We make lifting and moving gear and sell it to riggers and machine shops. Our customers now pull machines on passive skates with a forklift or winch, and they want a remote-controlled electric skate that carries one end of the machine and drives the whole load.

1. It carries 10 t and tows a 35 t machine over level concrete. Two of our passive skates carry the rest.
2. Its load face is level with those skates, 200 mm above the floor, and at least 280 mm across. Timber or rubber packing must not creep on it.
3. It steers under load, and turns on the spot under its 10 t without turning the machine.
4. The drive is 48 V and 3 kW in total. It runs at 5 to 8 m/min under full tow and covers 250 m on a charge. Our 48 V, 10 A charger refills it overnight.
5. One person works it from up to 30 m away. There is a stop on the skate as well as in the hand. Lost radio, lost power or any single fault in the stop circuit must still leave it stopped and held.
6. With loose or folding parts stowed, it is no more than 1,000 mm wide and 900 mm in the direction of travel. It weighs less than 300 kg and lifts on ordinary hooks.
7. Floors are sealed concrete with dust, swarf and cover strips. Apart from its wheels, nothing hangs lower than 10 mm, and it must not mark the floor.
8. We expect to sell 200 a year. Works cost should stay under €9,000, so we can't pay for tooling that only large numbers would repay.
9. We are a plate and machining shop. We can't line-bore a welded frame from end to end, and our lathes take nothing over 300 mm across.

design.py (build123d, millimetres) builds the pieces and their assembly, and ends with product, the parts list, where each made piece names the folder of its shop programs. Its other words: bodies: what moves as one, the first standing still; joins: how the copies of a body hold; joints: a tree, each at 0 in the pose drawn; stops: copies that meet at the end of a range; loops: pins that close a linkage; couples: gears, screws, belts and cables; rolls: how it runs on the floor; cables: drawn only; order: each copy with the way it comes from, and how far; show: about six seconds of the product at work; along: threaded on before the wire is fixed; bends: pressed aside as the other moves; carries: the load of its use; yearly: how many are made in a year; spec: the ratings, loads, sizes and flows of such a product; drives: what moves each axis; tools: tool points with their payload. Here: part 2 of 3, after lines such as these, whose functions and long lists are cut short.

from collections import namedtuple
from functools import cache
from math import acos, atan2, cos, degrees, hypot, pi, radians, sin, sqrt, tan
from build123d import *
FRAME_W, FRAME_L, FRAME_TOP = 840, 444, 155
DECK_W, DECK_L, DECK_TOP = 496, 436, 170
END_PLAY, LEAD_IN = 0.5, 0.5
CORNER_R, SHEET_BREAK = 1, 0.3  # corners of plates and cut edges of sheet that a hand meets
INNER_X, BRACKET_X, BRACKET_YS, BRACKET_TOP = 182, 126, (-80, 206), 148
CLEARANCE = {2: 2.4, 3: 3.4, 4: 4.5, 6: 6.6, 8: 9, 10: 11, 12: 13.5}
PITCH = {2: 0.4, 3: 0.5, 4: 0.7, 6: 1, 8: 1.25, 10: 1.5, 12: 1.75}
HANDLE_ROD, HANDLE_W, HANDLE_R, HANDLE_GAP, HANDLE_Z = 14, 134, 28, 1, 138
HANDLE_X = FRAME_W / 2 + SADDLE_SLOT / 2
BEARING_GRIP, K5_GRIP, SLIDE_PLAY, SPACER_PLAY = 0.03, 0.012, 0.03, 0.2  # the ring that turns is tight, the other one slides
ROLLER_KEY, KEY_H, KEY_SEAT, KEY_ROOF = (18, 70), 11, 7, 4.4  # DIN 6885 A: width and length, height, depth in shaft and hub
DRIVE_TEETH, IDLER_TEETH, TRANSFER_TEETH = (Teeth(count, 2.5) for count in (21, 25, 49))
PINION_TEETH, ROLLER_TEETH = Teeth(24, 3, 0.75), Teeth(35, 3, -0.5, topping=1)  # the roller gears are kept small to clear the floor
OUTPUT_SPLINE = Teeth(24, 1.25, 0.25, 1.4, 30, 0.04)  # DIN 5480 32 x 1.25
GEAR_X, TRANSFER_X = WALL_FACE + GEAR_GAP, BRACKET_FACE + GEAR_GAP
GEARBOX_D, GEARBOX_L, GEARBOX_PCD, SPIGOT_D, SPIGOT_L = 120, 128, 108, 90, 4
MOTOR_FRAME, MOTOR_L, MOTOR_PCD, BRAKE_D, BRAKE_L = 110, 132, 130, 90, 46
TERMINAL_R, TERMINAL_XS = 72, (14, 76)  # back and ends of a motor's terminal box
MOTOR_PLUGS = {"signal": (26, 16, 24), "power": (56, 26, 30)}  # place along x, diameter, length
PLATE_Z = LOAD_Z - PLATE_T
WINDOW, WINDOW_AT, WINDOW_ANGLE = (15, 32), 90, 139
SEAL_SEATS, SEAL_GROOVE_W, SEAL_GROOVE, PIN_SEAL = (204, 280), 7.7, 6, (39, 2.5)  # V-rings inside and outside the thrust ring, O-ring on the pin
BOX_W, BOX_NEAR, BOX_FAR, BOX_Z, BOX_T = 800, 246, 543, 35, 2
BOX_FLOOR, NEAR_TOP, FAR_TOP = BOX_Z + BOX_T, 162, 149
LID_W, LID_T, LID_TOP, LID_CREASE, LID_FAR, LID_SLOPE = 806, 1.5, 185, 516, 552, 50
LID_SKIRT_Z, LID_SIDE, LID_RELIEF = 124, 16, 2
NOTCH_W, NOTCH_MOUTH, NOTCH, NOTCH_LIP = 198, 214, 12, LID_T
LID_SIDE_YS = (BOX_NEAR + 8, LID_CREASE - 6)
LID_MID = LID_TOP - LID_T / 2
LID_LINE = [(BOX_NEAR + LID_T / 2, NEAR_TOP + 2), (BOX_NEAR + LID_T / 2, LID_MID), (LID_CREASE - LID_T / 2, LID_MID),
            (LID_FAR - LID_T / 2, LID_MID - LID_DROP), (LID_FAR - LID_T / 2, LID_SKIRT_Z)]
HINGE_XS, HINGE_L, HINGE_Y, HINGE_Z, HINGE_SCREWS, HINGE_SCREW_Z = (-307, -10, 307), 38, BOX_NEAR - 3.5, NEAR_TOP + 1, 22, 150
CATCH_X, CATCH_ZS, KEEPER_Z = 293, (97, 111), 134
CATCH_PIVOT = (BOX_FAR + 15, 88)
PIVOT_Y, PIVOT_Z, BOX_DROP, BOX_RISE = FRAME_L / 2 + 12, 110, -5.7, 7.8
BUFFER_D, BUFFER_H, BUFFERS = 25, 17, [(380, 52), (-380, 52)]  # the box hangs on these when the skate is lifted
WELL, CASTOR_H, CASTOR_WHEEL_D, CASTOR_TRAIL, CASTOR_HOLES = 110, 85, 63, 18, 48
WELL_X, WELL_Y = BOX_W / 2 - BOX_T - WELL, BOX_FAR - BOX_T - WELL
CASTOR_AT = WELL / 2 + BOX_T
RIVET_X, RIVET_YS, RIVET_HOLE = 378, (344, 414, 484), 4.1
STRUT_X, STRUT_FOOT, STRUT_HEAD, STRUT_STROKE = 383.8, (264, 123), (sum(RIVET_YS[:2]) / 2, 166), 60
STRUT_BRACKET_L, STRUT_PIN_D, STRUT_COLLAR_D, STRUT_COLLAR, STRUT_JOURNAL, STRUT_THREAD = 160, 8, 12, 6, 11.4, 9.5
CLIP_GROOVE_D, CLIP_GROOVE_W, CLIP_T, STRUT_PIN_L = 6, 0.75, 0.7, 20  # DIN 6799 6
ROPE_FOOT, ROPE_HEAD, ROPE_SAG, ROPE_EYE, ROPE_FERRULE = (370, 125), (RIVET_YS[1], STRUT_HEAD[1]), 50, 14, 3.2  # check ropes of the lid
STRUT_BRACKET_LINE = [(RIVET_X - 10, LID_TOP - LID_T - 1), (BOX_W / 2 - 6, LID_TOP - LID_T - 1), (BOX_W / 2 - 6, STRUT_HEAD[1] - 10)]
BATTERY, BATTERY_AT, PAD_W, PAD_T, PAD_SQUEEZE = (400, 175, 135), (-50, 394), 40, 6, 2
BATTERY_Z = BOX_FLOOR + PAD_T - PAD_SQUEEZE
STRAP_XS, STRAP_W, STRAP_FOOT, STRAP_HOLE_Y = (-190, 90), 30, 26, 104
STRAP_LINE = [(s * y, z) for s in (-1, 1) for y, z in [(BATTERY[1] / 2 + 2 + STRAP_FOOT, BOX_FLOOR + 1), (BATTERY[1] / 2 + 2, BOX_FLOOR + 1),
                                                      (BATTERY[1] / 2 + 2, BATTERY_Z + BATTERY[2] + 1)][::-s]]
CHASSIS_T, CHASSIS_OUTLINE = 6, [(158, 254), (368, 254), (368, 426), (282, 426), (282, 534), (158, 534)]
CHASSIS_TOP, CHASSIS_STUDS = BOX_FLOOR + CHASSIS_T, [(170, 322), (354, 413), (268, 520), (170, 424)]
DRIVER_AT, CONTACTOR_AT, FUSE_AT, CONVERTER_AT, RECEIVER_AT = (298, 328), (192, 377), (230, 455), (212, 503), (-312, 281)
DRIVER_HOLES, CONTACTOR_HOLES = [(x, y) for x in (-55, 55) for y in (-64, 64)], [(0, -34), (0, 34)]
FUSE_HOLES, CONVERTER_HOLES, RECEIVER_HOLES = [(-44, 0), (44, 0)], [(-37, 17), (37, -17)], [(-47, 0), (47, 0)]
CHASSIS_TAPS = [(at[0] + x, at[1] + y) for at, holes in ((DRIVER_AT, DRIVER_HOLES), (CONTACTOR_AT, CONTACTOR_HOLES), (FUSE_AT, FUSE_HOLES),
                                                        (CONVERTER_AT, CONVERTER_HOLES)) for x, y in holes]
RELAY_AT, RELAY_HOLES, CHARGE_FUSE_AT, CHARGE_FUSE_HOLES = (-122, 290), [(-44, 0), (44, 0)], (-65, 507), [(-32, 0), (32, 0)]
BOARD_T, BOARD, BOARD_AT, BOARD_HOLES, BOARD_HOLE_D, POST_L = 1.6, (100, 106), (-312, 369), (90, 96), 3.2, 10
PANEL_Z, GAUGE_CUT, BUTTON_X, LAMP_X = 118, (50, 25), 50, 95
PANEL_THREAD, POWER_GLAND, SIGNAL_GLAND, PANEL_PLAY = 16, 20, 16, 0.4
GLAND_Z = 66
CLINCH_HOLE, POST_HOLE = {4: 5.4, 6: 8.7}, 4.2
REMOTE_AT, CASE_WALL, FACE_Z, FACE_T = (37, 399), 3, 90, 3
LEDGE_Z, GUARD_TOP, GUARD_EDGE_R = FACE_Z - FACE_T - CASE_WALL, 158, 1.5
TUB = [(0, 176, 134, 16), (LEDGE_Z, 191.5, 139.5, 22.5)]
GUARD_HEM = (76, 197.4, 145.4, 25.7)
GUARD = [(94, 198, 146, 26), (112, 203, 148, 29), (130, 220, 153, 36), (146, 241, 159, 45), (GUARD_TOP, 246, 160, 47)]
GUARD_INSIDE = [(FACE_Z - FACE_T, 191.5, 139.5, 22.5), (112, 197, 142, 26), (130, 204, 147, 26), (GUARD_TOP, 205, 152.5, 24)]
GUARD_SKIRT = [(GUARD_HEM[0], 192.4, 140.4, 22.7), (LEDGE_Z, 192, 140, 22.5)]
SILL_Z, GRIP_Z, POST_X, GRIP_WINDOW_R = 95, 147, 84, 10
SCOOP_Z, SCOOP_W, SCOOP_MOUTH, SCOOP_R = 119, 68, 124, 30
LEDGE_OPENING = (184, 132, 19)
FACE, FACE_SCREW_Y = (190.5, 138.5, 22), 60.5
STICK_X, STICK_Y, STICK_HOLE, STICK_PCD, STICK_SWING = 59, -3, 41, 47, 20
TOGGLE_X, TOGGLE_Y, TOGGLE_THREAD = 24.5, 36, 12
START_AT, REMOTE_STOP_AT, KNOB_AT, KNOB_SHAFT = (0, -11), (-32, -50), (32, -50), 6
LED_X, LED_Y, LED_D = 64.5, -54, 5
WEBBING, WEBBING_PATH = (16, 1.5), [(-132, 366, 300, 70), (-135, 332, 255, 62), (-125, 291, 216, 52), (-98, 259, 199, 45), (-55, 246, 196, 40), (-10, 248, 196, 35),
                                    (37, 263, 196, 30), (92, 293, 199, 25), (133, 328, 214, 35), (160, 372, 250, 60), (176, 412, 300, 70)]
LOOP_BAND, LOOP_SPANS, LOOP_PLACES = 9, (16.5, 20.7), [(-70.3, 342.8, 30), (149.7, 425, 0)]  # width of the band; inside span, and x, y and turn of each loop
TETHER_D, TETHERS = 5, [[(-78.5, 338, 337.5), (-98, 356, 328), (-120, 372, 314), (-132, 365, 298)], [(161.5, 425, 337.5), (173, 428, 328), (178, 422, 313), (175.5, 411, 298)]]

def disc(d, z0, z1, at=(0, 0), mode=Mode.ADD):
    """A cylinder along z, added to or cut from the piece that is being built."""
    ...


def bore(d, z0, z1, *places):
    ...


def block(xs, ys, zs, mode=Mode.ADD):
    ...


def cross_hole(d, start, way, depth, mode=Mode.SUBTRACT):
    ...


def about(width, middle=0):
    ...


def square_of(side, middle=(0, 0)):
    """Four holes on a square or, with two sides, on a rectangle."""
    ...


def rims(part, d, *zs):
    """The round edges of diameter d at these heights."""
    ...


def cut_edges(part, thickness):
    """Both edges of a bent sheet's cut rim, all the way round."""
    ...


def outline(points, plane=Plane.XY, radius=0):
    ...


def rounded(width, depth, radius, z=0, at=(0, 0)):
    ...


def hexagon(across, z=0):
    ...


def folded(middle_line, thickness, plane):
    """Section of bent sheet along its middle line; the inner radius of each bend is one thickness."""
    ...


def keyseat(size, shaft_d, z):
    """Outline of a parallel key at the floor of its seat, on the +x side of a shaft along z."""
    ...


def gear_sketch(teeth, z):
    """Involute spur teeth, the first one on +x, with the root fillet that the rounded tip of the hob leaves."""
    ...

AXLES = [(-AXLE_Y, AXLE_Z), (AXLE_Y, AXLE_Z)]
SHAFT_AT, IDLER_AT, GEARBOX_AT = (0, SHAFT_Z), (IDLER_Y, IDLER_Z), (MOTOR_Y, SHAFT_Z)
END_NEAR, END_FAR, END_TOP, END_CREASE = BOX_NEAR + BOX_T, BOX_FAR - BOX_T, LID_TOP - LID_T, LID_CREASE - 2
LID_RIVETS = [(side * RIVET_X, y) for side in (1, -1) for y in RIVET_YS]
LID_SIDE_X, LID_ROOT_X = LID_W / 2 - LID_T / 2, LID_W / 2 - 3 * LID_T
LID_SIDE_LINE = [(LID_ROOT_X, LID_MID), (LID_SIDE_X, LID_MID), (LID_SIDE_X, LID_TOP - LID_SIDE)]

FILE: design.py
def make_lid():
    slope = Plane(origin=(0, *LID_LINE[3]), x_dir=(1, 0, 0), z_dir=(0, sin(radians(LID_SLOPE)), cos(radians(LID_SLOPE))))
    notch = [(-NOTCH_W / 2, -NOTCH), (NOTCH_W / 2, -NOTCH), (NOTCH_MOUTH / 2, -NOTCH_LIP), (NOTCH_MOUTH / 2, LID_SIDE), (-NOTCH_MOUTH / 2, LID_SIDE), (-NOTCH_MOUTH / 2, -NOTCH_LIP)]
    with BuildPart() as part:
        extrude(folded(LID_LINE, LID_T, Plane.YZ), LID_W / 2, both=True)
        extrude(outline(notch, slope), LID_SIDE, both=True, mode=Mode.SUBTRACT)  # clears the gauge
        for side in (-1, 1):  # side flanges with their reliefs
            block((side * LID_ROOT_X, side * LID_W), (LID_SIDE_YS[0] - LID_RELIEF, LID_SIDE_YS[1] + LID_RELIEF), about(2 * LID_T, LID_MID), Mode.SUBTRACT)
            flange = [(side * x, z) for x, z in LID_SIDE_LINE]
            extrude(folded(flange, LID_T, Plane.XZ.offset(-LID_SIDE_YS[0])), LID_SIDE_YS[1] - LID_SIDE_YS[0], dir=(0, 1, 0))
        chamfer(cut_edges(part, LID_T), SHEET_BREAK)
        bore(RIVET_HOLE, END_TOP, LID_TOP, *LID_RIVETS)
    return part.part


STRUT_BRACKET_YS = (STRUT_HEAD[0] - ROPE_HEAD[0], 0, ROPE_HEAD[0] - STRUT_HEAD[0])  # the rope's screw, and the strut's pin for either hand


def make_strut_bracket():
    with BuildPart() as part:
        extrude(folded(STRUT_BRACKET_LINE, BOX_T, Plane.XZ), STRUT_BRACKET_L / 2, both=True)
        bore(RIVET_HOLE, END_TOP - BOX_T, END_TOP, *((RIVET_X, y - ROPE_HEAD[0]) for y in RIVET_YS))
        for y in STRUT_BRACKET_YS:
            cross_hole(CLEARANCE[4], (STRUT_BRACKET_LINE[1][0] - BOX_T / 2, y, STRUT_HEAD[1]), (1, 0, 0), BOX_T)
    return part.part


CLIP_Z = STRUT_COLLAR + STRUT_JOURNAL


def make_strut_pin():
    with BuildPart() as part:
        disc(STRUT_COLLAR_D, 0, STRUT_COLLAR)
        disc(STRUT_PIN_D, STRUT_COLLAR, CLIP_Z)
        disc(CLIP_GROOVE_D, CLIP_Z, STRUT_PIN_L)
        disc(STRUT_PIN_D, CLIP_Z + CLIP_GROOVE_W, STRUT_PIN_L)
        chamfer(rims(part, STRUT_PIN_D, STRUT_PIN_L), LEAD_IN)
        bore(4, 0, STRUT_THREAD)
    return part.part


def make_battery_strap():
    with BuildPart() as part:
        extrude(folded(STRAP_LINE, BOX_T, Plane.YZ), STRAP_W / 2, both=True)
        bore(CLEARANCE[6], BOX_FLOOR, BOX_FLOOR + BOX_T, (0, -STRAP_HOLE_Y), (0, STRAP_HOLE_Y))
    return part.part


def make_battery_pad():  # one under each strap, squeezed by a third
    with BuildPart() as part:
        extrude(rounded(PAD_W, BATTERY[1], 4), PAD_T)
    return part.part


def make_chassis_plate():  # spreads the driver's heat into the tray
    with BuildPart() as part:
        extrude(outline(CHASSIS_OUTLINE, radius=4), CHASSIS_T)
        bore(CLEARANCE[6], 0, CHASSIS_T, *CHASSIS_STUDS)
        bore(4, 0, CHASSIS_T, *CHASSIS_TAPS)
    return part.part


def make_interlock_board():  # it fuses the 24 V, links the stop chain to the safety relay and clamps the coils
    with BuildPart() as part:
        block(about(BOARD[0]), about(BOARD[1]), (0, BOARD_T))
        bore(BOARD_HOLE_D, 0, BOARD_T, *square_of(BOARD_HOLES))
    return part.part


# ================================================================ bought: case of the transmitter
FACE_SCREWS = [(0, -FACE_SCREW_Y), (0, FACE_SCREW_Y)]
STICKS, TOGGLES, LEDS = [[(-x, y), (x, y)] for x, y in ((STICK_X, STICK_Y), (TOGGLE_X, TOGGLE_Y), (LED_X, LED_Y))]
STICK_SCREWS = [at for stick in STICKS for at in square_of(STICK_PCD / sqrt(2), stick)]
FACE_HOLES = [(STICK_HOLE, STICKS), (TOGGLE_THREAD, TOGGLES), (PANEL_THREAD, [START_AT, REMOTE_STOP_AT]), (KNOB_SHAFT, [KNOB_AT]), (LED_D, LEDS), (CLEARANCE[3], FACE_SCREWS), (2, STICK_SCREWS)]


def sections(rows, wall=0):
    return [rounded(w - 2 * wall, d - 2 * wall, r - wall, max(z, wall)) for z, w, d, r in rows]


def make_remote_tub():
    with BuildPart() as part:
        loft(sections(TUB), ruled=True)
        fillet(part.faces().sort_by(Axis.Z)[0].edges(), CASE_WALL)
        loft(sections(TUB, CASE_WALL), ruled=True, mode=Mode.SUBTRACT)
        for at in FACE_SCREWS:  # the face is screwed to two posts, and clamps the guard's ledge
            disc(8, CASE_WALL, FACE_Z - FACE_T, at)
        bore(3, FACE_Z - 12, FACE_Z, *FACE_SCREWS)
    return part.part


def grip_windows():
    with BuildSketch(Plane.XZ) as windows:
        Polygon((POST_X, SILL_Z), (2 * POST_X, SILL_Z), (2 * POST_X, GRIP_Z), (POST_X, GRIP_Z), align=None)
        fillet(windows.vertices(), GRIP_WINDOW_R)
        mirror(about=Plane.YZ)
    return windows.sketch


def wrist_scoops():
    with BuildSketch(Plane.XZ) as scoop:
        half = [(SCOOP_W / 2, SCOOP_Z), (SCOOP_MOUTH / 2, GUARD_TOP + 1), (SCOOP_MOUTH, GUARD_TOP + 1), (SCOOP_MOUTH, GUARD_TOP + 9)]
        Polygon(*half, *((-x, z) for x, z in half[::-1]), align=None)
        fillet([v for v in scoop.vertices() if abs(v.X) < SCOOP_MOUTH - 1], SCOOP_R)
    return scoop.sketch


def make_remote_guard():
    """A ring round the face that flares into a grip at each side."""
    with BuildPart() as part:
        loft(sections([GUARD_HEM, GUARD[0]]), ruled=True)
        loft(sections(GUARD))
        loft(sections(GUARD_INSIDE), ruled=True, mode=Mode.SUBTRACT)
        loft(sections(GUARD_SKIRT), ruled=True, mode=Mode.SUBTRACT)  # takes the tub
        fillet(part.faces().sort_by(Axis.Z)[-1].edges(), GUARD_EDGE_R)
        extrude(grip_windows(), GUARD[-1][2], both=True, mode=Mode.SUBTRACT)
        extrude(wrist_scoops(), GUARD[-1][2], both=True, mode=Mode.SUBTRACT)
        extrude(rounded(*LEDGE_OPENING, LEDGE_Z), CASE_WALL, mode=Mode.SUBTRACT)
    return part.part


def make_remote_face():
    with BuildPart() as part:
        extrude(rounded(*FACE), FACE_T)
        for d, places in FACE_HOLES:
            bore(d, 0, FACE_T, *places)
    return part.part


# ================================================================ bought: standard parts
@cache
def make_screw(kind, d, length):
    head_d, head = {"cap": ({4: 7, 6: 10, 8: 13, 10: 16}.get(d), d), "button": ({4: 7.6, 6: 10.5}.get(d), 0.55 * d),
                    "pan": ({2: 4, 3: 5.6}.get(d), 0.8 * d), "sunk": (2.24 * d, 0)}[kind]
    with BuildPart() as part:
        disc(d, -length, 0)
        if kind == "sunk":
            revolve(outline([(0, 0), (head_d / 2, 0), (0, -head_d / 2)], Plane.XZ), Axis.Z)
        else:
            disc(head_d, 0, head)
            fillet(rims(part, head_d, head), head / 10 if kind == "cap" else head * 0.7)
        extrude(hexagon(0.62 * d, head), -0.45 * d, mode=Mode.SUBTRACT)
    return part.part


def make_nut(d, across, height):
    with BuildPart() as part:
        extrude(hexagon(across), height)
        bore(d, 0, height)
    return part.part


def make_lock_nut(d, across, metal, height):
    with BuildPart() as part:
        add(make_nut(d, across, metal))
        disc(0.94 * across, metal, height)
        fillet(rims(part, 0.94 * across, height), d / 8)
        bore(d, 0, height)
    return part.part


def make_ring(inside, outside, height):
    with BuildPart() as part:
        disc(outside, 0, height)
        bore(inside, 0, height)
    return part.part


def race_d(bearing):
    return bearing[0] + 0.35 * (bearing[1] - bearing[0])


def make_inner_ring(bearing, rib=0):
    with BuildPart() as part:
        disc(race_d(bearing), 0, bearing[2])
        if rib:
            disc(race_d(bearing) + 2 * rib, 0, rib)
        bore(bearing[0], 0, bearing[2])
    return part.part


def make_outer_ring(bearing, rib=0):
    """With its rollers, whose ends run against the inner ring's rib."""
    with BuildPart() as part:
        add(make_ring(race_d(bearing) + 0.1, bearing[1], bearing[2]))
        if rib:
            bore(race_d(bearing) + 2 * rib + 1, 0, rib + 0.05)
    return part.part


def make_pin(d, length):
    with BuildPart() as part:
        disc(d, 0, length)
        chamfer(rims(part, d, length), d / 10)
    return part.part


def make_clinch_nut(d):
    with BuildPart() as part:
        disc(*{4: (7.9, 0, 2), 6: (11, 0, 4)}[d])
        disc(CLINCH_HOLE[d], -0.9, 0)
        bore(d, -1, 4)
    return part.part


def make_rivet(grip):
    with BuildPart() as part:
        disc(4, -grip, 0)
        for z, way in ((0, 1), (-grip, -1)):
            disc(7, z, z + 2.4 * way)
            fillet(rims(part, 7, z + 2.4 * way), 2.3)
    return part.part


def make_e_clip():
    with BuildPart() as part:
        add(make_ring(CLIP_GROOVE_D, 12, CLIP_T))
        block((0, 7), about(5.2), (0, CLIP_T), Mode.SUBTRACT)
    return part.part


def make_key(size):
    with BuildPart() as part:
        extrude(keyseat(size, 2 * KEY_SEAT, 0), KEY_H)
    return part.part


def make_v_ring(seat_d):
    """Light section. It is stretched onto its seat, and its lip is pressed on the deck."""
    r, free, lip = seat_d / 2, seat_d / 2 - 0.6, PLATE_Z + SEAL_GROOVE - DECK_TOP + 0.2
    with BuildPart() as part:
        revolve(outline([(free, 0), (r + 4, 0), (r + 5, 3.5), (r + 2, 4), (r + 6.5, lip), (r + 4.8, lip), (free, 4.5)], Plane.XZ), Axis.Z)
    return part.part


def make_pin_seal():
    with BuildPart() as part:
        Torus(sum(PIN_SEAL) / 2, PIN_SEAL[1] / 2)
    return part.part


def make_grease_nipple():
    with BuildPart() as part:
        disc(6, -5.5, 0)
        extrude(hexagon(7), 3)
        disc(4.8, 3, 7)
        with Locations((0, 0, 8)):
            Sphere(3.25)
        bore(2, -6, 6)
    return part.part


def make_flush_nipple():
    with BuildPart() as part:
        disc(6, -5.5, 0)
        extrude(hexagon(7), 3)
        with Locations((0, 0, 3)):
            CounterSinkHole(1, 2.5, counter_sink_angle=120)
    return part.part


def make_gland(thread, across, length, cable):
    with BuildPart() as part:
        disc(thread, -8, 0)
        extrude(hexagon(across), 3.5)
        disc(thread - 0.8, 3.5, 5.5)
        disc(across + 2.2, 5.5, length)
        fillet(rims(part, across + 2.2, length), 3)
        bore(cable, -8, length)
    return part.part


# ================================================================ bought: the geared motor (own z = 0 at the gearbox's flange)
MOTOR_SCREWS = square_of(MOTOR_PCD / sqrt(2))
MOTOR_FACE, MOTOR_TAIL, MOTOR_SHAFT_D, MOTOR_SPIGOT_D = -GEARBOX_L, -GEARBOX_L - MOTOR_L, 19, 95
OUTPUT_D, OUTPUT_SEAT, OUTPUT_SPLINE_L, OUTPUT_STAGE = 40, TRANSFER_X - BRACKET_X, 29, 66


def make_gearbox():
    with BuildPart() as part:
        disc(GEARBOX_D, -OUTPUT_STAGE, 0)
        disc(SPIGOT_D - SLIDE_PLAY, 0, SPIGOT_L)
        disc(90, MOTOR_FACE, -OUTPUT_STAGE)  # input stage; the power cables cross under it
        extrude(rounded(MOTOR_FRAME, MOTOR_FRAME, 8, MOTOR_FACE), 15)
        for d, z0, z1 in ((OUTPUT_D + 0.1, -24, SPIGOT_L), (97, -60, -24), (12.1, -70, -60), (72, -98, -70), (38.1, MOTOR_FACE, -98), (MOTOR_SPIGOT_D, MOTOR_FACE, MOTOR_FACE + 4)):
            bore(d, z0, z1)
        bore(8, -16, 0, *square_of(GEARBOX_PCD / sqrt(2)))
        bore(8, MOTOR_FACE, MOTOR_FACE + 15, *MOTOR_SCREWS)
    return part.part


def make_gearbox_output():
    """Planet carrier and splined shaft."""
    with BuildPart() as part:
        disc(OUTPUT_D, -30, OUTPUT_SEAT)
        extrude(gear_sketch(OUTPUT_SPLINE, OUTPUT_SEAT), OUTPUT_SPLINE_L)
        disc(94, -59.9, -24.1)
        with Locations((0, 0, -44)), PolarLocations(30, 3):
            Cylinder(22, 22, mode=Mode.SUBTRACT)
            Cylinder(17, 22)
    return part.part


def make_gearbox_input():
    """Keyed hub, first carrier and sun shaft."""
    with BuildPart() as part:
        disc(38, MOTOR_FACE + 6, -96)
        disc(68, -97.9, -70.1)
        disc(12, -72, -60.5)
        bore(MOTOR_SHAFT_D, MOTOR_FACE, -98)
        block((0, 12.3), about(6), (MOTOR_FACE, -98), Mode.SUBTRACT)
    return part.part


def make_motor():
    with BuildPart() as part:
        disc(MOTOR_FRAME, MOTOR_TAIL, MOTOR_FACE)
        for z in range(MOTOR_TAIL + 8, MOTOR_FACE - 70, 10):  # cooling ribs
            bore(MOTOR_FRAME, z, z + 5)
            disc(MOTOR_FRAME - 6, z, z + 5)
        extrude(rounded(MOTOR_FRAME, MOTOR_FRAME, 8, MOTOR_FACE), -12)
        disc(MOTOR_SPIGOT_D, MOTOR_FACE, MOTOR_FACE + 3)
        block((45, TERMINAL_R), about(30), tuple(-BRACKET_X - x for x in TERMINAL_XS))  # terminal box
        for x, d, length in MOTOR_PLUGS.values():  # keyed plugs, each locked by its ring
            cross_hole(d, (TERMINAL_R, 0, -BRACKET_X - x), (1, 0, 0), length / 2, Mode.ADD)
            cross_hole(0.75 * d, (TERMINAL_R, 0, -BRACKET_X - x), (1, 0, 0), length, Mode.ADD)
        bore(98, MOTOR_TAIL + 8, MOTOR_FACE - 12)
        bore(20.1, MOTOR_TAIL, MOTOR_FACE + 3)
        bore(CLEARANCE[8], MOTOR_FACE - 12, MOTOR_FACE, *MOTOR_SCREWS)
    return part.part


def make_motor_stator():
    with BuildPart() as part:
        disc(98, MOTOR_TAIL + 32, MOTOR_FACE - 28)
        disc(88, MOTOR_TAIL + 18, MOTOR_FACE - 14)  # end windings
        bore(58, MOTOR_TAIL, MOTOR_FACE)
    return part.part


def make_motor_rotor():
    with BuildPart() as part:
        disc(MOTOR_SHAFT_D, MOTOR_FACE, MOTOR_FACE + 29)
        block((0, 12), about(6), (MOTOR_FACE + 7, MOTOR_FACE + 27))  # key 6 x 6, sold with the motor
        disc(20, MOTOR_TAIL - 14, MOTOR_FACE)
        disc(57, MOTOR_TAIL + 28, MOTOR_FACE - 28)  # magnets
        disc(30, MOTOR_TAIL + 8.1, MOTOR_FACE - 12.1)
        disc(68, MOTOR_TAIL - 9, MOTOR_TAIL - 3)  # brake disc
    return part.part


def make_hall_board():
    return make_ring(40, 80, BOARD_T)


def make_brake():
    with BuildPart() as part:
        disc(BRAKE_D, MOTOR_TAIL - BRAKE_L, MOTOR_TAIL)
        fillet(rims(part, BRAKE_D, MOTOR_TAIL - BRAKE_L), 4)
        bore(72, MOTOR_TAIL - 9.2, MOTOR_TAIL - 2.8)
        bore(24, MOTOR_TAIL - BRAKE_L + 3, MOTOR_TAIL)
    return part.part


# ================================================================ bought: fittings of the box
CASTOR_AXLE = (0, -CASTOR_TRAIL, CASTOR_WHEEL_D / 2)


def make_castor_plate():
    with BuildPart() as part:
        extrude(rounded(66, 66, 6, CASTOR_H), -2.5)
        disc(50, CASTOR_H - 8, CASTOR_H - 2)
        disc(12, CASTOR_H - 13, CASTOR_H - 8)
        disc(20, CASTOR_H - 15, CASTOR_H - 12.1)
        bore(CLEARANCE[6], CASTOR_H - 3, CASTOR_H, *square_of(CASTOR_HOLES))
    return part.part


def make_castor_fork():
    _, y, z = CASTOR_AXLE
    with BuildPart() as part:
        disc(50, CASTOR_H - 12, CASTOR_H - 8)
        for x in (-16, 13.5):
            extrude(outline([(20, CASTOR_H - 10), (-20, CASTOR_H - 10), (y - 10, z - 9), (y + 9, z - 9)], Plane.YZ.offset(x), 2), 2.5, dir=(1, 0, 0))
        cross_hole(8, (-17, y, z), (1, 0, 0), 34, Mode.ADD)
        bore(12.1, CASTOR_H - 12, CASTOR_H)
    return part.part


def make_castor_wheel():
    with BuildPart() as part:
        disc(CASTOR_WHEEL_D, *about(25))
        fillet(part.edges().filter_by(GeomType.CIRCLE), 4)
        disc(16, *about(26.8))
        bore(8.1, *about(27))
    return part.part


def make_buffer():
    with BuildPart() as part:
        disc(BUFFER_D, 2, BUFFER_H)
    return part.part


def make_buffer_stud():
    with BuildPart() as part:
        disc(BUFFER_D, 0, 2)
        disc(6, -10, 0)
    return part.part


def make_rope_eye():
    with BuildPart() as part:
        add(make_ring(4.3, 9, 1))
        block(about(2), (-ROPE_EYE, -4), (0, 1))
        cross_hole(ROPE_FERRULE, (0, -ROPE_EYE, ROPE_FERRULE / 2), (0, 1, 0), 8, Mode.ADD)
    return part.part


def make_hinge_leaf(fixed):
    """Half of a butt hinge about x: the fixed leaf hangs down and holds the pin, the other stands up."""
    way, wall, knuckle = -1 if fixed else 1, BOX_NEAR - HINGE_Y, HINGE_L / 5
    with BuildPart() as part:
        block(about(HINGE_L), (wall - 1.5, wall), (way * 3.7, way * 19))
        for k in (-2, 0, 2) if fixed else (-1, 1):
            xs = about(knuckle - 0.2, k * knuckle)
            cross_hole(6.6, (xs[0], 0, 0), (1, 0, 0), knuckle - 0.2, Mode.ADD)
            block(xs, (wall - 1.5, wall), (0, way * 4))
        cross_hole(3 if fixed else 3.1, (-HINGE_L / 2, 0, 0), (1, 0, 0), HINGE_L, Mode.ADD if fixed else Mode.SUBTRACT)
        for x in about(HINGE_SCREWS) if fixed else ():
            cross_hole(CLEARANCE[4], (x, 0, HINGE_SCREW_Z - HINGE_Z), (0, 1, 0), wall)
    return part.part


def make_catch_base():
    y, z = CATCH_PIVOT
    with BuildPart() as part:
        block(about(21), (BOX_FAR, BOX_FAR + 1.5), (z - 5, CATCH_ZS[1] + 7))
        for x in (-9.75, 9.75):
            block(about(1.5, x), (BOX_FAR, y + 4), about(10, z))
        cross_hole(3, (-10, y, z), (1, 0, 0), 20, Mode.ADD)
        for height in CATCH_ZS:
            cross_hole(CLEARANCE[4], (0, BOX_FAR, height), (0, 1, 0), 2)
    return part.part


def make_catch_lever():
    y, z = CATCH_PIVOT
    hook = [(y - 3.5, z - 3.5), (y + 4, z - 3.5), (y + 4, KEEPER_Z), (y + 2, KEEPER_Z + 3), (LID_FAR + 2, KEEPER_Z + 3), (LID_FAR + 2, KEEPER_Z),
            (y + 1, KEEPER_Z), (y + 1, z + 8), (y - 3.5, z + 3.5)]
    with BuildPart() as part:
        extrude(outline(hook, Plane.YZ), 8.8, both=True)
        cross_hole(3.1, (-10, y, z), (1, 0, 0), 20)
        for height in CATCH_ZS:
            cross_hole(9, (0, y - 4, height), (0, 1, 0), 9)
    return part.part


def make_keeper():
    with BuildPart() as part:
        block(about(21), (LID_FAR, LID_FAR + 1.5), (LID_SKIRT_Z, KEEPER_Z + 5))
        block(about(14), (LID_FAR, CATCH_PIVOT[0] - 1), (KEEPER_Z - 3, KEEPER_Z))
    return part.part


STRUT_WAY = Vector(0, STRUT_HEAD[0] - STRUT_FOOT[0], STRUT_HEAD[1] - STRUT_FOOT[1])
STRUT_L, STRUT_EYE = STRUT_WAY.length, 6


def strut_eye(z):
    cross_hole(14, (-STRUT_EYE / 2, 0, z), (1, 0, 0), STRUT_EYE, Mode.ADD)
    cross_hole(STRUT_PIN_D + 0.15, (-STRUT_EYE, 0, z), (1, 0, 0), 2 * STRUT_EYE)


def make_strut_tube():
    with BuildPart() as part:
        disc(12, 20, STRUT_L - 14)
        disc(5, STRUT_L - 14, STRUT_L)
        strut_eye(STRUT_L)
        bore(4.1, 20, STRUT_L - 18)
    return part.part


def make_strut_rod():
    with BuildPart() as part:
        disc(4, 0, STRUT_L - 22)
        strut_eye(0)
    return part.part


# ================================================================ bought: electrics
def cased(size, foot, holes, foot_t=5):
    """A unit in a case, on a foot with holes for M4."""
    with BuildPart() as part:
        extrude(rounded(*size[:2], 4), size[2])
        extrude(rounded(*foot, 4), foot_t)
        bore(CLEARANCE[4], 0, foot_t, *holes)
    return part.part


BATTERY_POSTS = {"plus": (FUSE_AT[1], 120), "minus": (335, 150)}
DRIVER_PLUGS = {"left power": (294, GLAND_Z), "right power": (294, 88), "left signal": (276, GLAND_Z), "right signal": (276, 88), "control": (318, 56)}
DRIVER_POSTS, POST_Z = {"plus": (262, CONTACTOR_AT[1] - 15), "minus": (262, BATTERY_POSTS["minus"][0])}, 112
DRIVER_PLUG_X, BATTERY_END = DRIVER_AT[0] - 78, BATTERY_AT[0] + BATTERY[0] / 2


def make_battery():
    with BuildPart() as part:
        extrude(rounded(*BATTERY[:2], 8), BATTERY[2])
        fillet(part.faces().sort_by(Axis.Z)[-1].edges(), 4)
        for y, z in BATTERY_POSTS.values():
            cross_hole(16, (BATTERY[0] / 2, y - BATTERY_AT[1], z - BATTERY_Z), (1, 0, 0), 8, Mode.ADD)
    return part.part


def make_driver():
    with BuildPart() as part:
        add(cased((136, 116, 60), (136, 140), DRIVER_HOLES))
        for x in range(-10, 60, 10):  # fins
            block(about(5, x), about(120), (46, 60), Mode.SUBTRACT)
        for y, z in DRIVER_PLUGS.values():  # keyed plugs
            block((DRIVER_PLUG_X - DRIVER_AT[0], -60), about(15, y - DRIVER_AT[1]), about(15, z - CHASSIS_TOP))
        for x, y in DRIVER_POSTS.values():
            disc(14, 55, POST_Z + 6 - CHASSIS_TOP, (x - DRIVER_AT[0], y - DRIVER_AT[1]))
    return part.part


def make_contactor():
    with BuildPart() as part:
        add(cased((44, 54, 60), (30, 80), CONTACTOR_HOLES))
        for y in (-15, 15):
            disc(14, 55, POST_Z + 6 - CHASSIS_TOP, (0, y))
    return part.part


def make_fuse_holder():
    with BuildPart() as part:
        add(cased((76, 28, 20), (100, 24), FUSE_HOLES))
        for x in (-28, 28):
            disc(14, 15, 28, (x, 0))
        block(about(40), about(18), (20, 26))
    return part.part


def make_converter():
    return cased((62, 50, 24), (86, 50), CONVERTER_HOLES)


def make_receiver():
    return cased((80, 52, 34), (106, 24), RECEIVER_HOLES, 3)


RELAY, CHARGE_FUSE = (76, 22.5, 100), (50, 20, 22)


def make_safety_relay():
    return cased(RELAY, (100, 24), RELAY_HOLES, 3)


def make_charge_fuse():
    return cased(CHARGE_FUSE, (76, 16), CHARGE_FUSE_HOLES, 3)


def panel_fitting(head_d, head, depth):
    """Head on z = 0 and a body threaded M16 x 1 that goes through the panel."""
    with BuildPart() as part:
        disc(head_d, 0, head)
        chamfer(rims(part, head_d, head), min(head / 2, 2))
        disc(PANEL_THREAD, -16, 0)
        disc(PANEL_THREAD - 2, -depth, -16)
    return part.part


FITTING_DEPTH = 28


def make_button():
    with BuildPart() as part:
        add(panel_fitting(21, 2, FITTING_DEPTH))
        bore(15, 1.5, 2)
        disc(14, 1, 2.5)
    return part.part


def make_stop_button():
    with BuildPart() as part:
        add(panel_fitting(22, 9, FITTING_DEPTH))
        disc(14, 9, 18)
        disc(29, 17, 28)
        fillet(rims(part, 29, 28), 5)
    return part.part


SOCKET_D, SOCKET_H = 20, 8


def make_charge_socket():
    """Its contacts are female, and lie deep in the insulator."""
    with BuildPart() as part:
        add(panel_fitting(SOCKET_D, SOCKET_H, FITTING_DEPTH))
        bore(14, 1, SOCKET_H)
        disc(12, 1, SOCKET_H - 1)
        with Locations((0, 0, 1)), PolarLocations(3.5, 3):
            Cylinder(1.3, 2 * SOCKET_H, mode=Mode.SUBTRACT)
    return part.part


def make_socket_cap():
    with BuildPart() as part:
        disc(SOCKET_D + 4, 1, SOCKET_H + 2)
        fillet(rims(part, SOCKET_D + 4, SOCKET_H + 2), 1.5)
        bore(SOCKET_D - 0.4, 0, SOCKET_H)
    return part.part


def make_gauge():
    with BuildPart() as part:
        extrude(rounded(GAUGE_CUT[0] + 6, GAUGE_CUT[1] + 6, 3), 3)
        block(about(GAUGE_CUT[0] - 0.2), about(GAUGE_CUT[1] - 0.2), (-FITTING_DEPTH, 0))
        for y in about(GAUGE_CUT[1] - 0.2):  # snap-in barbs
            extrude(outline([(y, -BOX_T), (y * 1.05, -BOX_T), (y, -9)], Plane.YZ), 8, both=True)
    return part.part


def make_isolator():
    with BuildPart() as part:
        extrude(rounded(46, 46, 6, -BOX_T), -34)
        disc(POWER_GLAND, -BOX_T, 12)
        block(about(17), about(5), (12, 19))
        for x in (-12, 12):
            disc(14, -42, -30, (x, 0))
    return part.part


# ================================================================ bought: controls of the transmitter (z = 0 on its face)
STICK_PIVOT, STICK_DEPTH = -6, 32


def make_joystick():
    with BuildPart() as part:
        disc(53, 0, 3)
        chamfer(rims(part, 53, 3), 0.8)
        disc(STICK_HOLE - 0.6, -STICK_DEPTH, 0)
        bore(39, 1, 3)
        bore(20, STICK_PIVOT - 8, 1)
        cross_hole(3, (-12, 0, STICK_PIVOT), (1, 0, 0), 24, Mode.ADD)
        bore(CLEARANCE[2], 0, 3, *square_of(STICK_PCD / sqrt(2)))
    return part.part


def make_stick():
    with BuildPart() as part:
        disc(5, STICK_PIVOT, 26)
        cross_hole(9, (-8.8, 0, STICK_PIVOT), (1, 0, 0), 17.6, Mode.ADD)
        cross_hole(3.1, (-12, 0, STICK_PIVOT), (1, 0, 0), 24)
        disc(11, 24, 50)
        chamfer(rims(part, 11, 50), 1)
        bore(4, 47, 50)
    return part.part


def make_stick_boot():
    folds = [point for k in range(4) for point in ((19.4 - 4 * k, 1 + 4.5 * k), (18.6 - 4 * k, 7 + 4.5 * k), (16.8 - 4 * k, 7 + 4.5 * k))]
    with BuildPart() as part:
        revolve(outline([*folds, (2.5, 22), (2.5, 15), (17, 1)], Plane.XZ), Axis.Z)
    return part.part


def make_toggle():
    with BuildPart() as part:
        block(about(16), about(26), (-24, -FACE_T))
        disc(TOGGLE_THREAD, -FACE_T, 6)
        loft([Plane.XY.offset(z) * Pos(0, y) * Face(Wire.make_circle(r)) for z, y, r in ((6, 0, 5.8), (13, 0.6, 5), (19, 2, 2.8), (28, 3.4, 2.4))])
    return part.part

def make_knob():
    with BuildPart() as part:
        revolve(outline([(0, 17), (3.6, 17), (6, 7), (7.5, 6), (7.5, 2), (0, 2)], Plane.XZ), Axis.Z)
        extrude(hexagon(10), 2)
        disc(KNOB_SHAFT, -FACE_T, 0)
        disc(16, -FACE_T - 8, -FACE_T)  # its potentiometer
    return part.part


def make_led():
    with BuildPart() as part:
        disc(LED_D, -FACE_T, 4.6)
        fillet(rims(part, LED_D, 4.6), 2.4)
        disc(LED_D + 3, 0, 1.5)  # bezel
        chamfer(rims(part, LED_D + 3, 1.5), 0.8)
        disc(LED_D + 3, -FACE_T - 2, -FACE_T)  # its clip
    return part.part


LOOPS = [Pos(x, y, LID_TOP + (GRIP_Z + GUARD_TOP) / 2) * Rot(0, 0, turn) * Rot(90, 0, 0) for x, y, turn in LOOP_PLACES]


def loop_outline(span, wall=WEBBING[1]):
    return rounded(span + 2 * wall, GUARD_TOP - GRIP_Z + 2 * wall, 1 + wall)


def make_strap_loop(span):
    with BuildPart() as part:
        extrude(loop_outline(span), LOOP_BAND / 2, both=True)
        extrude(loop_outline(span, 0), LOOP_BAND, both=True, mode=Mode.SUBTRACT)
    return part.part


def make_neck_strap():
    """Webbing that hangs just above the lid, by a tether from a loop round each grip."""
    path = Spline(*(point[:3] for point in WEBBING_PATH))
    ways = [path.tangent_at(path.param_at_point(point[:3])) for point in WEBBING_PATH]
    sections = [Plane(origin=point, x_dir=way.cross(Vector(0, 0, 1)), z_dir=way).location * Rot(0, 0, roll) * Face.make_rect(*WEBBING)
                for (*point, roll), way in zip(WEBBING_PATH, ways)]
    with BuildPart() as part:
        loft(sections)
        for points in TETHERS:
            with BuildLine() as cord:
                Spline(*points)
            with BuildSketch(Plane(origin=cord.line @ 0, z_dir=cord.line % 0)):
                Circle(TETHER_D / 2)
            sweep()
        for place, span in zip(LOOPS, LOOP_SPANS):
            extrude(place * loop_outline(span), LOOP_BAND / 2, both=True, mode=Mode.SUBTRACT)
    return part.part


# ================================================================ places
def facing(way, x=0, y=0, z=0):
    """Own z points along way; own y points up, unless way is upright."""
    across = (1, 0, 0) if way[2] else Vector(0, 0, 1).cross(Vector(way))
    return Plane(origin=(x, y, z), x_dir=across, z_dir=way).location


def both_sides(*places):
    return [side * place for side in (Location(), Rot(0, 0, 180)) for place in places]


def meshing(teeth, at, mate, mate_at, mate_turn=0):
    """The turn of a gear that brings a gap to the tooth of its mate."""
    line = degrees(atan2(at[1] - mate_at[1], at[0] - mate_at[0]))
    return line + 180 + ((line - mate_turn) * mate.count + 180) / teeth.count


RIGHT, LEFT, REAR, FRONT, UP, DOWN = (1, 0, 0), (-1, 0, 0), (0, 1, 0), (0, -1, 0), (0, 0, 1), (0, 0, -1)
FLIP = Rot(180, 0, 0)
IDLER_TURN = meshing(IDLER_TEETH, IDLER_AT, TRANSFER_TEETH, SHAFT_AT)
OUTPUT_TURN = meshing(DRIVE_TEETH, GEARBOX_AT, IDLER_TEETH, IDLER_AT, IDLER_TURN)
outboard = lambda x, places, then=Location(): both_sides(*(facing(RIGHT, x, *at) * then for at in places))
on_axles = lambda x, then=Location(): both_sides(*(facing(RIGHT, x, *at) * Rot(0, 0, meshing(ROLLER_TEETH, at, PINION_TEETH, SHAFT_AT)) * then for at in AXLES))
on_shafts = lambda x, then=Location(): outboard(x, [SHAFT_AT], then)
on_idlers = lambda x: outboard(x, [IDLER_AT], Rot(0, 0, IDLER_TURN))
on_outputs = lambda x, then=Location(): outboard(x, [GEARBOX_AT], Rot(0, 0, OUTPUT_TURN) * then)
MOTORS = outboard(BRACKET_X, [GEARBOX_AT], Rot(0, 0, 180))  # the terminal boxes face each other
HANDLES = both_sides(*(facing(RIGHT, HANDLE_X, y, HANDLE_Z) for y, _ in AXLES))
SWIVEL = Rot(0, 0, WINDOW_ANGLE)
WELLS = [Pos(WELL_X, WELL_Y), Pos(-WELL_X, WELL_Y) * Rot(0, 0, 90)]
CASTORS = [(side * (WELL_X + CASTOR_AT), WELL_Y + CASTOR_AT) for side in (1, -1)]
CASTOR_SCREWS = [at for castor in CASTORS for at in square_of(CASTOR_HOLES, castor)]
STRUTS = [Pos(side * STRUT_X, *STRUT_FOOT) * Rot(-degrees(atan2(STRUT_WAY.Y, STRUT_WAY.Z)), 0, 0) for side in (1, -1)]
STRUT_PINS = [facing((-side, 0, 0), side * x, *at) for x, at in ((BOX_W / 2 - BOX_T, STRUT_FOOT), (STRUT_BRACKET_LINE[1][0] - BOX_T / 2, STRUT_HEAD)) for side in (1, -1)]
ROPE_EYES = [facing((-side, 0, 0), side * x, *at) for x, at in ((BOX_W / 2 - BOX_T, ROPE_FOOT), (STRUT_BRACKET_LINE[1][0] - BOX_T / 2, ROPE_HEAD)) for side in (1, -1)]
STRUT_BRACKETS = [Pos(0, ROPE_HEAD[0]) * Rot(0, 0, turn) for turn in (0, 180)]
on_pivots = lambda x, way=1: [facing((side * way, 0, 0), side * x, PIVOT_Y, PIVOT_Z) for side in (1, -1)]
on_far_wall = lambda at: facing(REAR, at[0], BOX_FAR, at[1])
behind_far_wall = lambda at: facing(FRONT, at[0], BOX_FAR - BOX_T, at[1])
on_near_wall = lambda at: facing(FRONT, at[0], BOX_NEAR, at[1])
behind_near_wall = lambda at: facing(REAR, at[0], BOX_NEAR + BOX_T, at[1])
REMOTE = Pos(*REMOTE_AT, LID_TOP)
on_face = lambda at, z=0: REMOTE * Pos(*at, FACE_Z + z)
JOYSTICKS = [on_face(at) * Rot(0, 0, turn) for at, turn in zip(STICKS, (90, 0))]  # the left one steers, the right one drives


# ================================================================ the lists of the product
def copies(piece, *numbers):
    return [f"{piece}-{n}" for n in numbers]


def each(piece, count, first=1):
    return copies(piece, *range(first, first + count))


def numbered(n, *pieces):
    return [f"{piece}-{n}" for piece in pieces]


def put(names, way, travel):
    return {"put": names if isinstance(names, list) else [names], "from": list(way), "travel": travel}


def group(name, first, *steps):
    return {"group": name, "steps": [{"put": first if isinstance(first, list) else [first]}, *steps]}


def hinge(name, on, at, axis, **more):
    return {"name": name, "type": "hinge", "on": on, "moves": name, "at": list(at), "axis": list(axis), **more}


def made(name, material, finish, **more):
    return {name: {"folder": name.lower().replace(" ", "_"), "material": material, "finish": finish, **more}}


def thread(d, z0, z1, at=(0, 0), male=False, pitch=None):
    return {"male": male, "d": d, "pitch": pitch or PITCH[d], "from": [*at, z0], "to": [*at, z1]}


def unit(name, finish, grams, material="mild steel S235", **more):
    return {"bought": name, "finish": finish, "grams": grams, "material": material, **more}


def lead(d, finish, *corners, body="box", start=None):
    """A cable through its corners, each rounded to more than three diameters; start names the body of its first end, if that is another."""
    corners = [Vector(c) for c in corners]
    ways = [(b - a).normalized() for a, b in zip(corners, corners[1:])]
    points = [(corners[0], ways[0])]
    for corner, before, after in zip(corners[1:], ways, ways[1:]):
        reach = 3.45 * d * tan(radians(before.get_angle(after)) / 2)
        points += [(corner - before * reach, before), (corner + after * reach, after)] if reach > 0.01 else [(corner, after)]
    points.append((corners[-1], ways[-1]))
    points = [p for k, p in enumerate(points) if not k or (p[0] - points[k - 1][0]).length > 0.5]
    through = [[body if at.Y > FRAME_L / 2 else "frame", [round(v, 2) for v in at], [round(v, 4) for v in way]] for at, way in points]
    through[0][0] = start or through[0][0]
    return {"d": d, "finish": finish, "through": through}


YELLOW, PLATE_GREY, STAINLESS, BLACK = "#e0ea28 paint", "#646a7a paint", "stainless steel 304", "black plastic"
S355, S235, GEAR_STEEL, SHAFT_STEEL = "structural steel S355", "mild steel S235", "case-hardening steel 16MnCr5", "alloy steel 42CrMo4"
BEARING_STEEL = "bearing steel 100Cr6"
# The motor puts 271 N m through the gearbox, and 406 at the driver's limit. The brake holds 1630 N m at the rollers of its side.
GEARBOX = "planetary gearbox, 120 frame, two stages, 60:1, 310 N m rated, 460 N m starting, splined shaft DIN 5480 W32x1.25"
MOTOR = "brushless motor 48 V 1500 W 3000 rpm with Hall sensors, plugs and 24 V spring brake of 8 N m"
THRUST_NAME, BUFFER = "needle thrust bearing 220x270x5 with two 1 mm washers", "rubber buffer 25x17 with a stud M6x10"
ROLLER_BEARING, IDLER_NAME = "sealed spherical roller bearing BS2-2207-2RS 35x72x28", "needle roller bearing NA6904 20x37x30"
WALL_NAME, BRACKET_NAME = "cylindrical roller bearing NJ210 50x90x20", "cylindrical roller bearing NJ206 30x62x16"
CASTOR, LID_HINGE, CATCH, STRUT = "swivel castor 63 mm", "stainless butt hinge 38 mm", "stainless toggle catch with keeper", f"gas spring 40 N, stroke {STRUT_STROKE} mm"
RADIO = "sealed radio remote control 433 MHz with two joysticks, start button, active stop and its own battery, paired with the receiver"
NECK_STRAP = "neck strap of webbing with a band for each grip"
STRAP_BANDS = ["Left strap loop-1", "Right strap loop-1"]
TRANSMITTER = [*numbered(1, "Remote tub", "Remote guard", "Remote face", "Remote start", "Remote stop", "Knob", "Red LED", "Green LED"),
               *(name for n in (1, 2) for name in numbered(n, "Joystick", "Stick boot", "Toggle", "Toggle nut", "Case screw")), *each("Joystick screw", 8)]
FITTING_THREAD = [thread(PANEL_THREAD, 0, -16, male=True, pitch=1)]
GEARBOX_PARTS, MOTOR_PARTS = ("Gearbox", "Gearbox output", "Gearbox input"), ("Motor", "Motor stator", "Motor rotor", "Hall board", "Brake")
HANDS = {"right": 1, "left": -1}
ROLLERS = {"right front roller": (1, -1), "right rollers": (1, 1), "left rear roller": (-1, 1), "left rollers": (-1, -1)}
HANDLE_NAMES = ["right front handle", "right rear handle", "left rear handle", "left front handle"]

pieces = {
    **made("Deck", S355, YELLOW),
    **made("Front member", S355, YELLOW),
    **made("Rear member", S355, YELLOW),
    **made("Corner bar", S355, YELLOW),
    **made("Wall bar", S355, YELLOW),
    **made("Head bar", S355, YELLOW),
    **made("Box lug", S355, YELLOW),
    **made("End plate", S355, YELLOW),
    **made("Saddle", S355, YELLOW),  # welded on with 3 mm throat, in short runs that leave the handle hard
    **made("Handle", SHAFT_STEEL, YELLOW),  # bent, then toughened to 1,000 MPa
    **made("Inner wall", S355, YELLOW),
    **made("Gearbox bracket", S355, YELLOW),
    **made("Pillar", "steel C45", "blackened steel"),
    **made("Gear cover", S235, YELLOW),
    **made("Gear shield", S235, YELLOW),
    **made("Belly cover", "steel DC01", YELLOW),
    **made("Roller core", "steel C45", "#2b2b2b paint"),
    **made("Tread", "TPU", "#30201a plastic"),
    **made("Axle", SHAFT_STEEL, "steel"),
    **made("Axle spacer", S235, "blackened steel"),
    **made("Roller gear", GEAR_STEEL, "steel"),
    **made("Countershaft", GEAR_STEEL, "steel"),
    **made("Transfer gear", GEAR_STEEL, "steel"),
    **made("Idler gear", GEAR_STEEL, "steel"),
    **made("Drive pinion", GEAR_STEEL, "steel"),
    **made("Shaft spacer", "steel C45", "blackened steel"),
    **made("End washer", "steel C45", "blackened steel"),
    **made("Load plate", S355, PLATE_GREY),
    **made("Swivel pin", SHAFT_STEEL, PLATE_GREY),
    **made("Swivel bush", "phosphor bronze", "bronze"),
    **made("Retainer", "steel C45", "blackened steel"),
    **made("Tray", STAINLESS, STAINLESS),
    **made("Box end", STAINLESS, STAINLESS),
    **made("Castor well", STAINLESS, STAINLESS),
    **made("Hinge angle", STAINLESS, STAINLESS),
    **made("Pivot sleeve", "phosphor bronze", "bronze"),
    **made("Lid", STAINLESS, STAINLESS),
    **made("Strut bracket", STAINLESS, STAINLESS),
    **made("Strut pin", STAINLESS, STAINLESS),
    **made("Battery strap", STAINLESS, STAINLESS),
    **made("Battery pad", "foam", "black rubber"),  # closed-cell EPDM, self-adhesive
    **made("Chassis plate", "aluminium 5052-H32", "aluminium"),
    **made("Interlock board", "FR4", "green plastic"),
    "Gearbox": unit(GEARBOX, "#30343a paint", 4700, threads=[*(thread(8, 0, -16, at) for at in square_of(GEARBOX_PCD / sqrt(2))),
                                                            *(thread(8, MOTOR_FACE, MOTOR_FACE + 15, at) for at in MOTOR_SCREWS)]),
    "Gearbox output": unit(GEARBOX, "steel", 2700, SHAFT_STEEL),
    "Gearbox input": unit(GEARBOX, "steel", 600, SHAFT_STEEL),
    "Motor": unit(MOTOR, "black paint", 1250, "aluminium 6061-T6"),
    "Motor stator": unit(MOTOR, "copper", 2900, "copper"),
    "Motor rotor": unit(MOTOR, "steel", 1700, "steel C45"),
    "Hall board": unit(MOTOR, "green plastic", 15, "FR4"),
    "Brake": unit(MOTOR, "zinc steel", 1200),
    "Roller inner ring": unit(ROLLER_BEARING, "steel", 200, BEARING_STEEL),
    "Roller outer ring": unit(ROLLER_BEARING, "steel", 320, BEARING_STEEL),
    "Wall inner ring": unit(WALL_NAME, "steel", 150, BEARING_STEEL),
    "Wall outer ring": unit(WALL_NAME, "steel", 340, BEARING_STEEL),
    "Bracket inner ring": unit(BRACKET_NAME, "steel", 60, BEARING_STEEL),
    "Bracket outer ring": unit(BRACKET_NAME, "steel", 145, BEARING_STEEL),
    "Idler inner ring": unit(IDLER_NAME, "steel", 40, BEARING_STEEL),
    "Idler outer ring": unit(IDLER_NAME, "steel", 100, BEARING_STEEL),
    "Idler washer": unit("hardened thrust washer WS 81104 20x35x2.75", "steel", 14, BEARING_STEEL),
    "Idler pin": unit("hardened dowel pin ISO 8734 20x60", "steel", 146, BEARING_STEEL),
    "Needle cup": unit("drawn cup needle bearing HK4016 40x47x16", "steel", 39, BEARING_STEEL),
    "Thrust bearing": unit(THRUST_NAME, "steel", 600, BEARING_STEEL),
    "Thrust washer": unit(THRUST_NAME, "steel", 150, BEARING_STEEL),
    "Inner dust ring": unit("V-ring seal VL-200 NBR", "black rubber", 18, "rubber NBR"),
    "Dust ring": unit("V-ring seal VL-275 NBR", "black rubber", 24, "rubber NBR"),
    "Pin seal": {"bought": "ORING 39x2.5"},
    "Grease nipple": unit("grease nipple DIN 71412 A M6", "zinc steel", 3, threads=[thread(6, 0, -5.5, male=True)]),
    "Flush nipple": unit("funnel grease nipple DIN 3405 A M6", "zinc steel", 2, threads=[thread(6, 0, -5.5, male=True)]),
    "Roller key": unit("parallel key DIN 6885 A 18x11x70", "steel", 103, "steel C45"),
    "End plate bolt": {"bought": "ISO4762 M10x50", "finish": "blackened steel"},  # class 12.9, nuts of class 10, 60 N m
    "End plate washer": {"bought": "ISO7089 M10", "finish": "blackened steel"},
    "Spring washer": unit("spring washer DIN 127 B 10", "blackened steel", 3, "spring steel"),
    "End plate nut": {"bought": "ISO4032 M10", "finish": "blackened steel"},
    "Dowel": {"bought": "ISO2338 10x30"},
    # On the skate, every screw that has no lock nut or spring washer goes in with medium threadlocker.
    "Wall bolt": {"bought": "ISO4762 M10x35"},  # class 12.9, 60 N m
    "Pillar screw": {"bought": "ISO10642 M10x80"},
    "Gearbox screw": {"bought": "ISO4762 M8x25"},
    "Motor screw": {"bought": "ISO4762 M8x25"},
    "Shaft screw": {"bought": "ISO10642 M8x25"},
    "Retainer screw": {"bought": "ISO10642 M12x30"},
    "Cover screw": {"bought": "ISO7380 M6x12"},
    "Pivot bolt": {"bought": "ISO4762 M8x45"},
    "Pivot washer": unit("heavy washer DIN 7349 8.4x21x4", "zinc steel", 9),
    "Pivot nut": {"bought": "ISO7040 M8"},
    "Buffer": unit(BUFFER, "black rubber", 9, "rubber"),
    "Buffer stud": unit(BUFFER, "zinc steel", 10, threads=[thread(6, 0, -10, male=True)]),
    "Buffer nut": {"bought": "ISO7040 M6"},
    "Castor plate": unit(CASTOR, "zinc steel", 150),
    "Castor fork": unit(CASTOR, "zinc steel", 130),
    "Castor wheel": unit(CASTOR, BLACK, 90, "PA6"),
    "Castor screw": {"bought": "ISO7380 M6x10"},
    "Castor nut": {"bought": "CLINCH M6"},  # clinch nuts, studs and posts are of the hard grade for stainless sheet
    "Wall nut": {"bought": "CLINCH M4"},
    "Wall screw": {"bought": "ISO7380 M4x8"},
    "Hinge leaf": unit(LID_HINGE, STAINLESS, 14, STAINLESS),
    "Lid leaf": unit(LID_HINGE, STAINLESS, 10, STAINLESS),
    "Catch base": unit(CATCH, STAINLESS, 12, STAINLESS),
    "Catch lever": unit(CATCH, STAINLESS, 25, STAINLESS),
    "Keeper": unit(CATCH, STAINLESS, 5, STAINLESS),
    "Strut tube": unit(STRUT, "black paint", 50),
    "Strut rod": unit(STRUT, "chrome", 15),
    "Strut clip": {"bought": "DIN6799 6"},
    "Rope eye": unit("swaged eye M4 of a stainless check rope, 1.5 mm, 230 mm between centres", STAINLESS, 1, STAINLESS),
    "Rope screw": {"bought": "ISO7380 M4x10"},
    "Rope nut": {"bought": "ISO10511 M4"},  # backed off until the eye swivels; drawn tight
    "Lid rivet": {"bought": "RIVET 4x3.5", "finish": STAINLESS},
    "Floor stud": {"bought": "STUD M6x16"},
    "Floor nut": {"bought": "ISO7040 M6"},
    "Receiver stud": {"bought": "STUD M4x12"},
    "Receiver nut": {"bought": "ISO10511 M4"},
    "Small stud": {"bought": "STUD M4x12"},
    "Small nut": {"bought": "ISO10511 M4"},
    "Board post": {"bought": "STANDOFF M3x10"},
    "Board screw": {"bought": "ISO7045 M3x6"},
    "Chassis screw": {"bought": "ISO4762 M4x10"},
    "Battery": unit("lithium battery pack 48 V 60 Ah with BMS, protection, thermistor, one-way charge port and fused display port", "#2456a8 plastic", 17500, "ABS"),
    "Driver": unit("two-channel brushless motor driver 48 V 2 x 75 A with enable input, fault relay, brake outputs, 24 V logic and precharge", "aluminium", 1300, "aluminium 6063-T6"),
    "Contactor": unit("DC contactor 48 V 200 A with mirror contact, coil 24 V 12 W", BLACK, 400, "PBT-GF30"),
    "Fuse holder": unit("ANL fuse holder with fuse 80 V 100 A", BLACK, 110, "PBT-GF30"),
    "Charge fuse": unit("covered fuse holder with fuse 80 V 15 A", BLACK, 30, "PBT-GF30"),
    "Converter": unit("DC converter 48 V to 24 V 5 A with input fuse", "aluminium", 160, "aluminium A380"),
    "Receiver": unit("radio receiver 433 MHz 24 V of the remote control, with two stop relays, start relay and two analogue outputs", "grey plastic", 170, "ABS"),
    "Safety relay": unit("two-channel safety relay 24 V with monitored start and three force-guided outputs of 6 A, on its foot", "#e8c818 plastic", 220, "PC"),
    "Isolator": unit("battery isolator switch 48 V 200 A", "#c0281e plastic", 160, "PBT-GF30", threads=[thread(POWER_GLAND, -BOX_T, 12, male=True, pitch=1.5)]),
    "Gauge": unit("snap-in battery gauge with LCD, for the BMS's display port", BLACK, 35, "ABS"),
    "Button": unit("momentary metal push button 16 mm 24 V 3 A", STAINLESS, 20, STAINLESS, threads=FITTING_THREAD),
    "Lamp switch": unit("latching metal push switch 16 mm 24 V 3 A", STAINLESS, 20, STAINLESS, threads=FITTING_THREAD),
    "Stop button": unit("emergency stop button 16 mm 24 V 3 A, two break contacts, twist release", "#d0202e plastic", 20, "PC", threads=FITTING_THREAD),
    "Lamp": unit("LED lamp 24 V 2 W, 16 mm thread", "white plastic", 20, "PC", threads=FITTING_THREAD),
    "Aerial": unit("puck aerial 433 MHz, 16 mm thread", BLACK, 30, "ABS", threads=FITTING_THREAD),
    "Charge socket": unit("charging socket 16 mm with 3 shrouded female contacts, 60 V 15 A", "chrome", 20, "zinc", threads=FITTING_THREAD),
    "Socket cap": unit("rubber dust cap of the charging socket", "black rubber", 3, "rubber"),
    "Panel nut": {"bought": "ISO4035 M16x1"},
    "Power gland": unit("cable gland M20 x 1.5", BLACK, 12, "PA6", threads=[thread(POWER_GLAND, 0, -8, male=True, pitch=1.5)]),
    "Signal gland": unit("cable gland M16 x 1.5", BLACK, 8, "PA6", threads=[thread(SIGNAL_GLAND, 0, -8, male=True, pitch=1.5)]),
    "Large lock nut": unit("gland lock nut M20 x 1.5", BLACK, 2, "PA6", threads=[thread(POWER_GLAND, 0, 5, pitch=1.5)]),
    "Small lock nut": unit("gland lock nut M16 x 1.5", BLACK, 2, "PA6", threads=[thread(SIGNAL_GLAND, 0, 5, pitch=1.5)]),
    "Remote tub": unit(RADIO, "#9a9cab plastic", 560, "ABS", threads=[thread(3, FACE_Z - FACE_T, FACE_Z - 12, at) for at in FACE_SCREWS]),
    "Remote guard": unit(RADIO, "#3f8be0 plastic", 330, "ABS"),
    "Remote face": unit(RADIO, "#6c6d74 paint", 180, "aluminium 5052-H32",
                        threads=[*(thread(2, FACE_T, 0, at) for at in STICK_SCREWS), *(thread(PANEL_THREAD, FACE_T, 0, at, pitch=1) for at in (START_AT, REMOTE_STOP_AT))]),
    "Case screw": unit(RADIO, "blackened steel", 0.7, threads=[thread(3, 0, -8, male=True)]),
    "Joystick": unit(RADIO, "#2a2a2c plastic", 35, "PA6-GF30"),
    "Stick": unit(RADIO, BLACK, 10, "PA6-GF30"),
    "Stick boot": unit(RADIO, "black rubber", 5, "rubber"),
    "Joystick screw": unit(RADIO, "zinc steel", 0.2, threads=[thread(2, 0, -6, male=True)]),
    "Toggle": unit(RADIO, BLACK, 18, "PA6", threads=[thread(TOGGLE_THREAD, -FACE_T, 6, male=True, pitch=0.75)]),
    "Toggle nut": unit(RADIO, "chrome", 2, "brass C360", threads=[thread(TOGGLE_THREAD, 0, 2.5, pitch=0.75)]),
    "Remote start": unit(RADIO, STAINLESS, 20, STAINLESS, threads=FITTING_THREAD),
    "Remote stop": unit(RADIO, "#d0202e plastic", 20, "PC", threads=FITTING_THREAD),
    "Knob": unit(RADIO, "#232a44 plastic", 6, "ABS"),
    "Red LED": unit(RADIO, "red plastic", 1, "PC"),
    "Green LED": unit(RADIO, "green plastic", 1, "PC"),
    "Neck strap": unit(NECK_STRAP, "black fabric", 23, "fabric"),
    "Left strap loop": unit(NECK_STRAP, "black fabric", 1, "fabric"),
    "Right strap loop": unit(NECK_STRAP, "black fabric", 1, "fabric"),
}
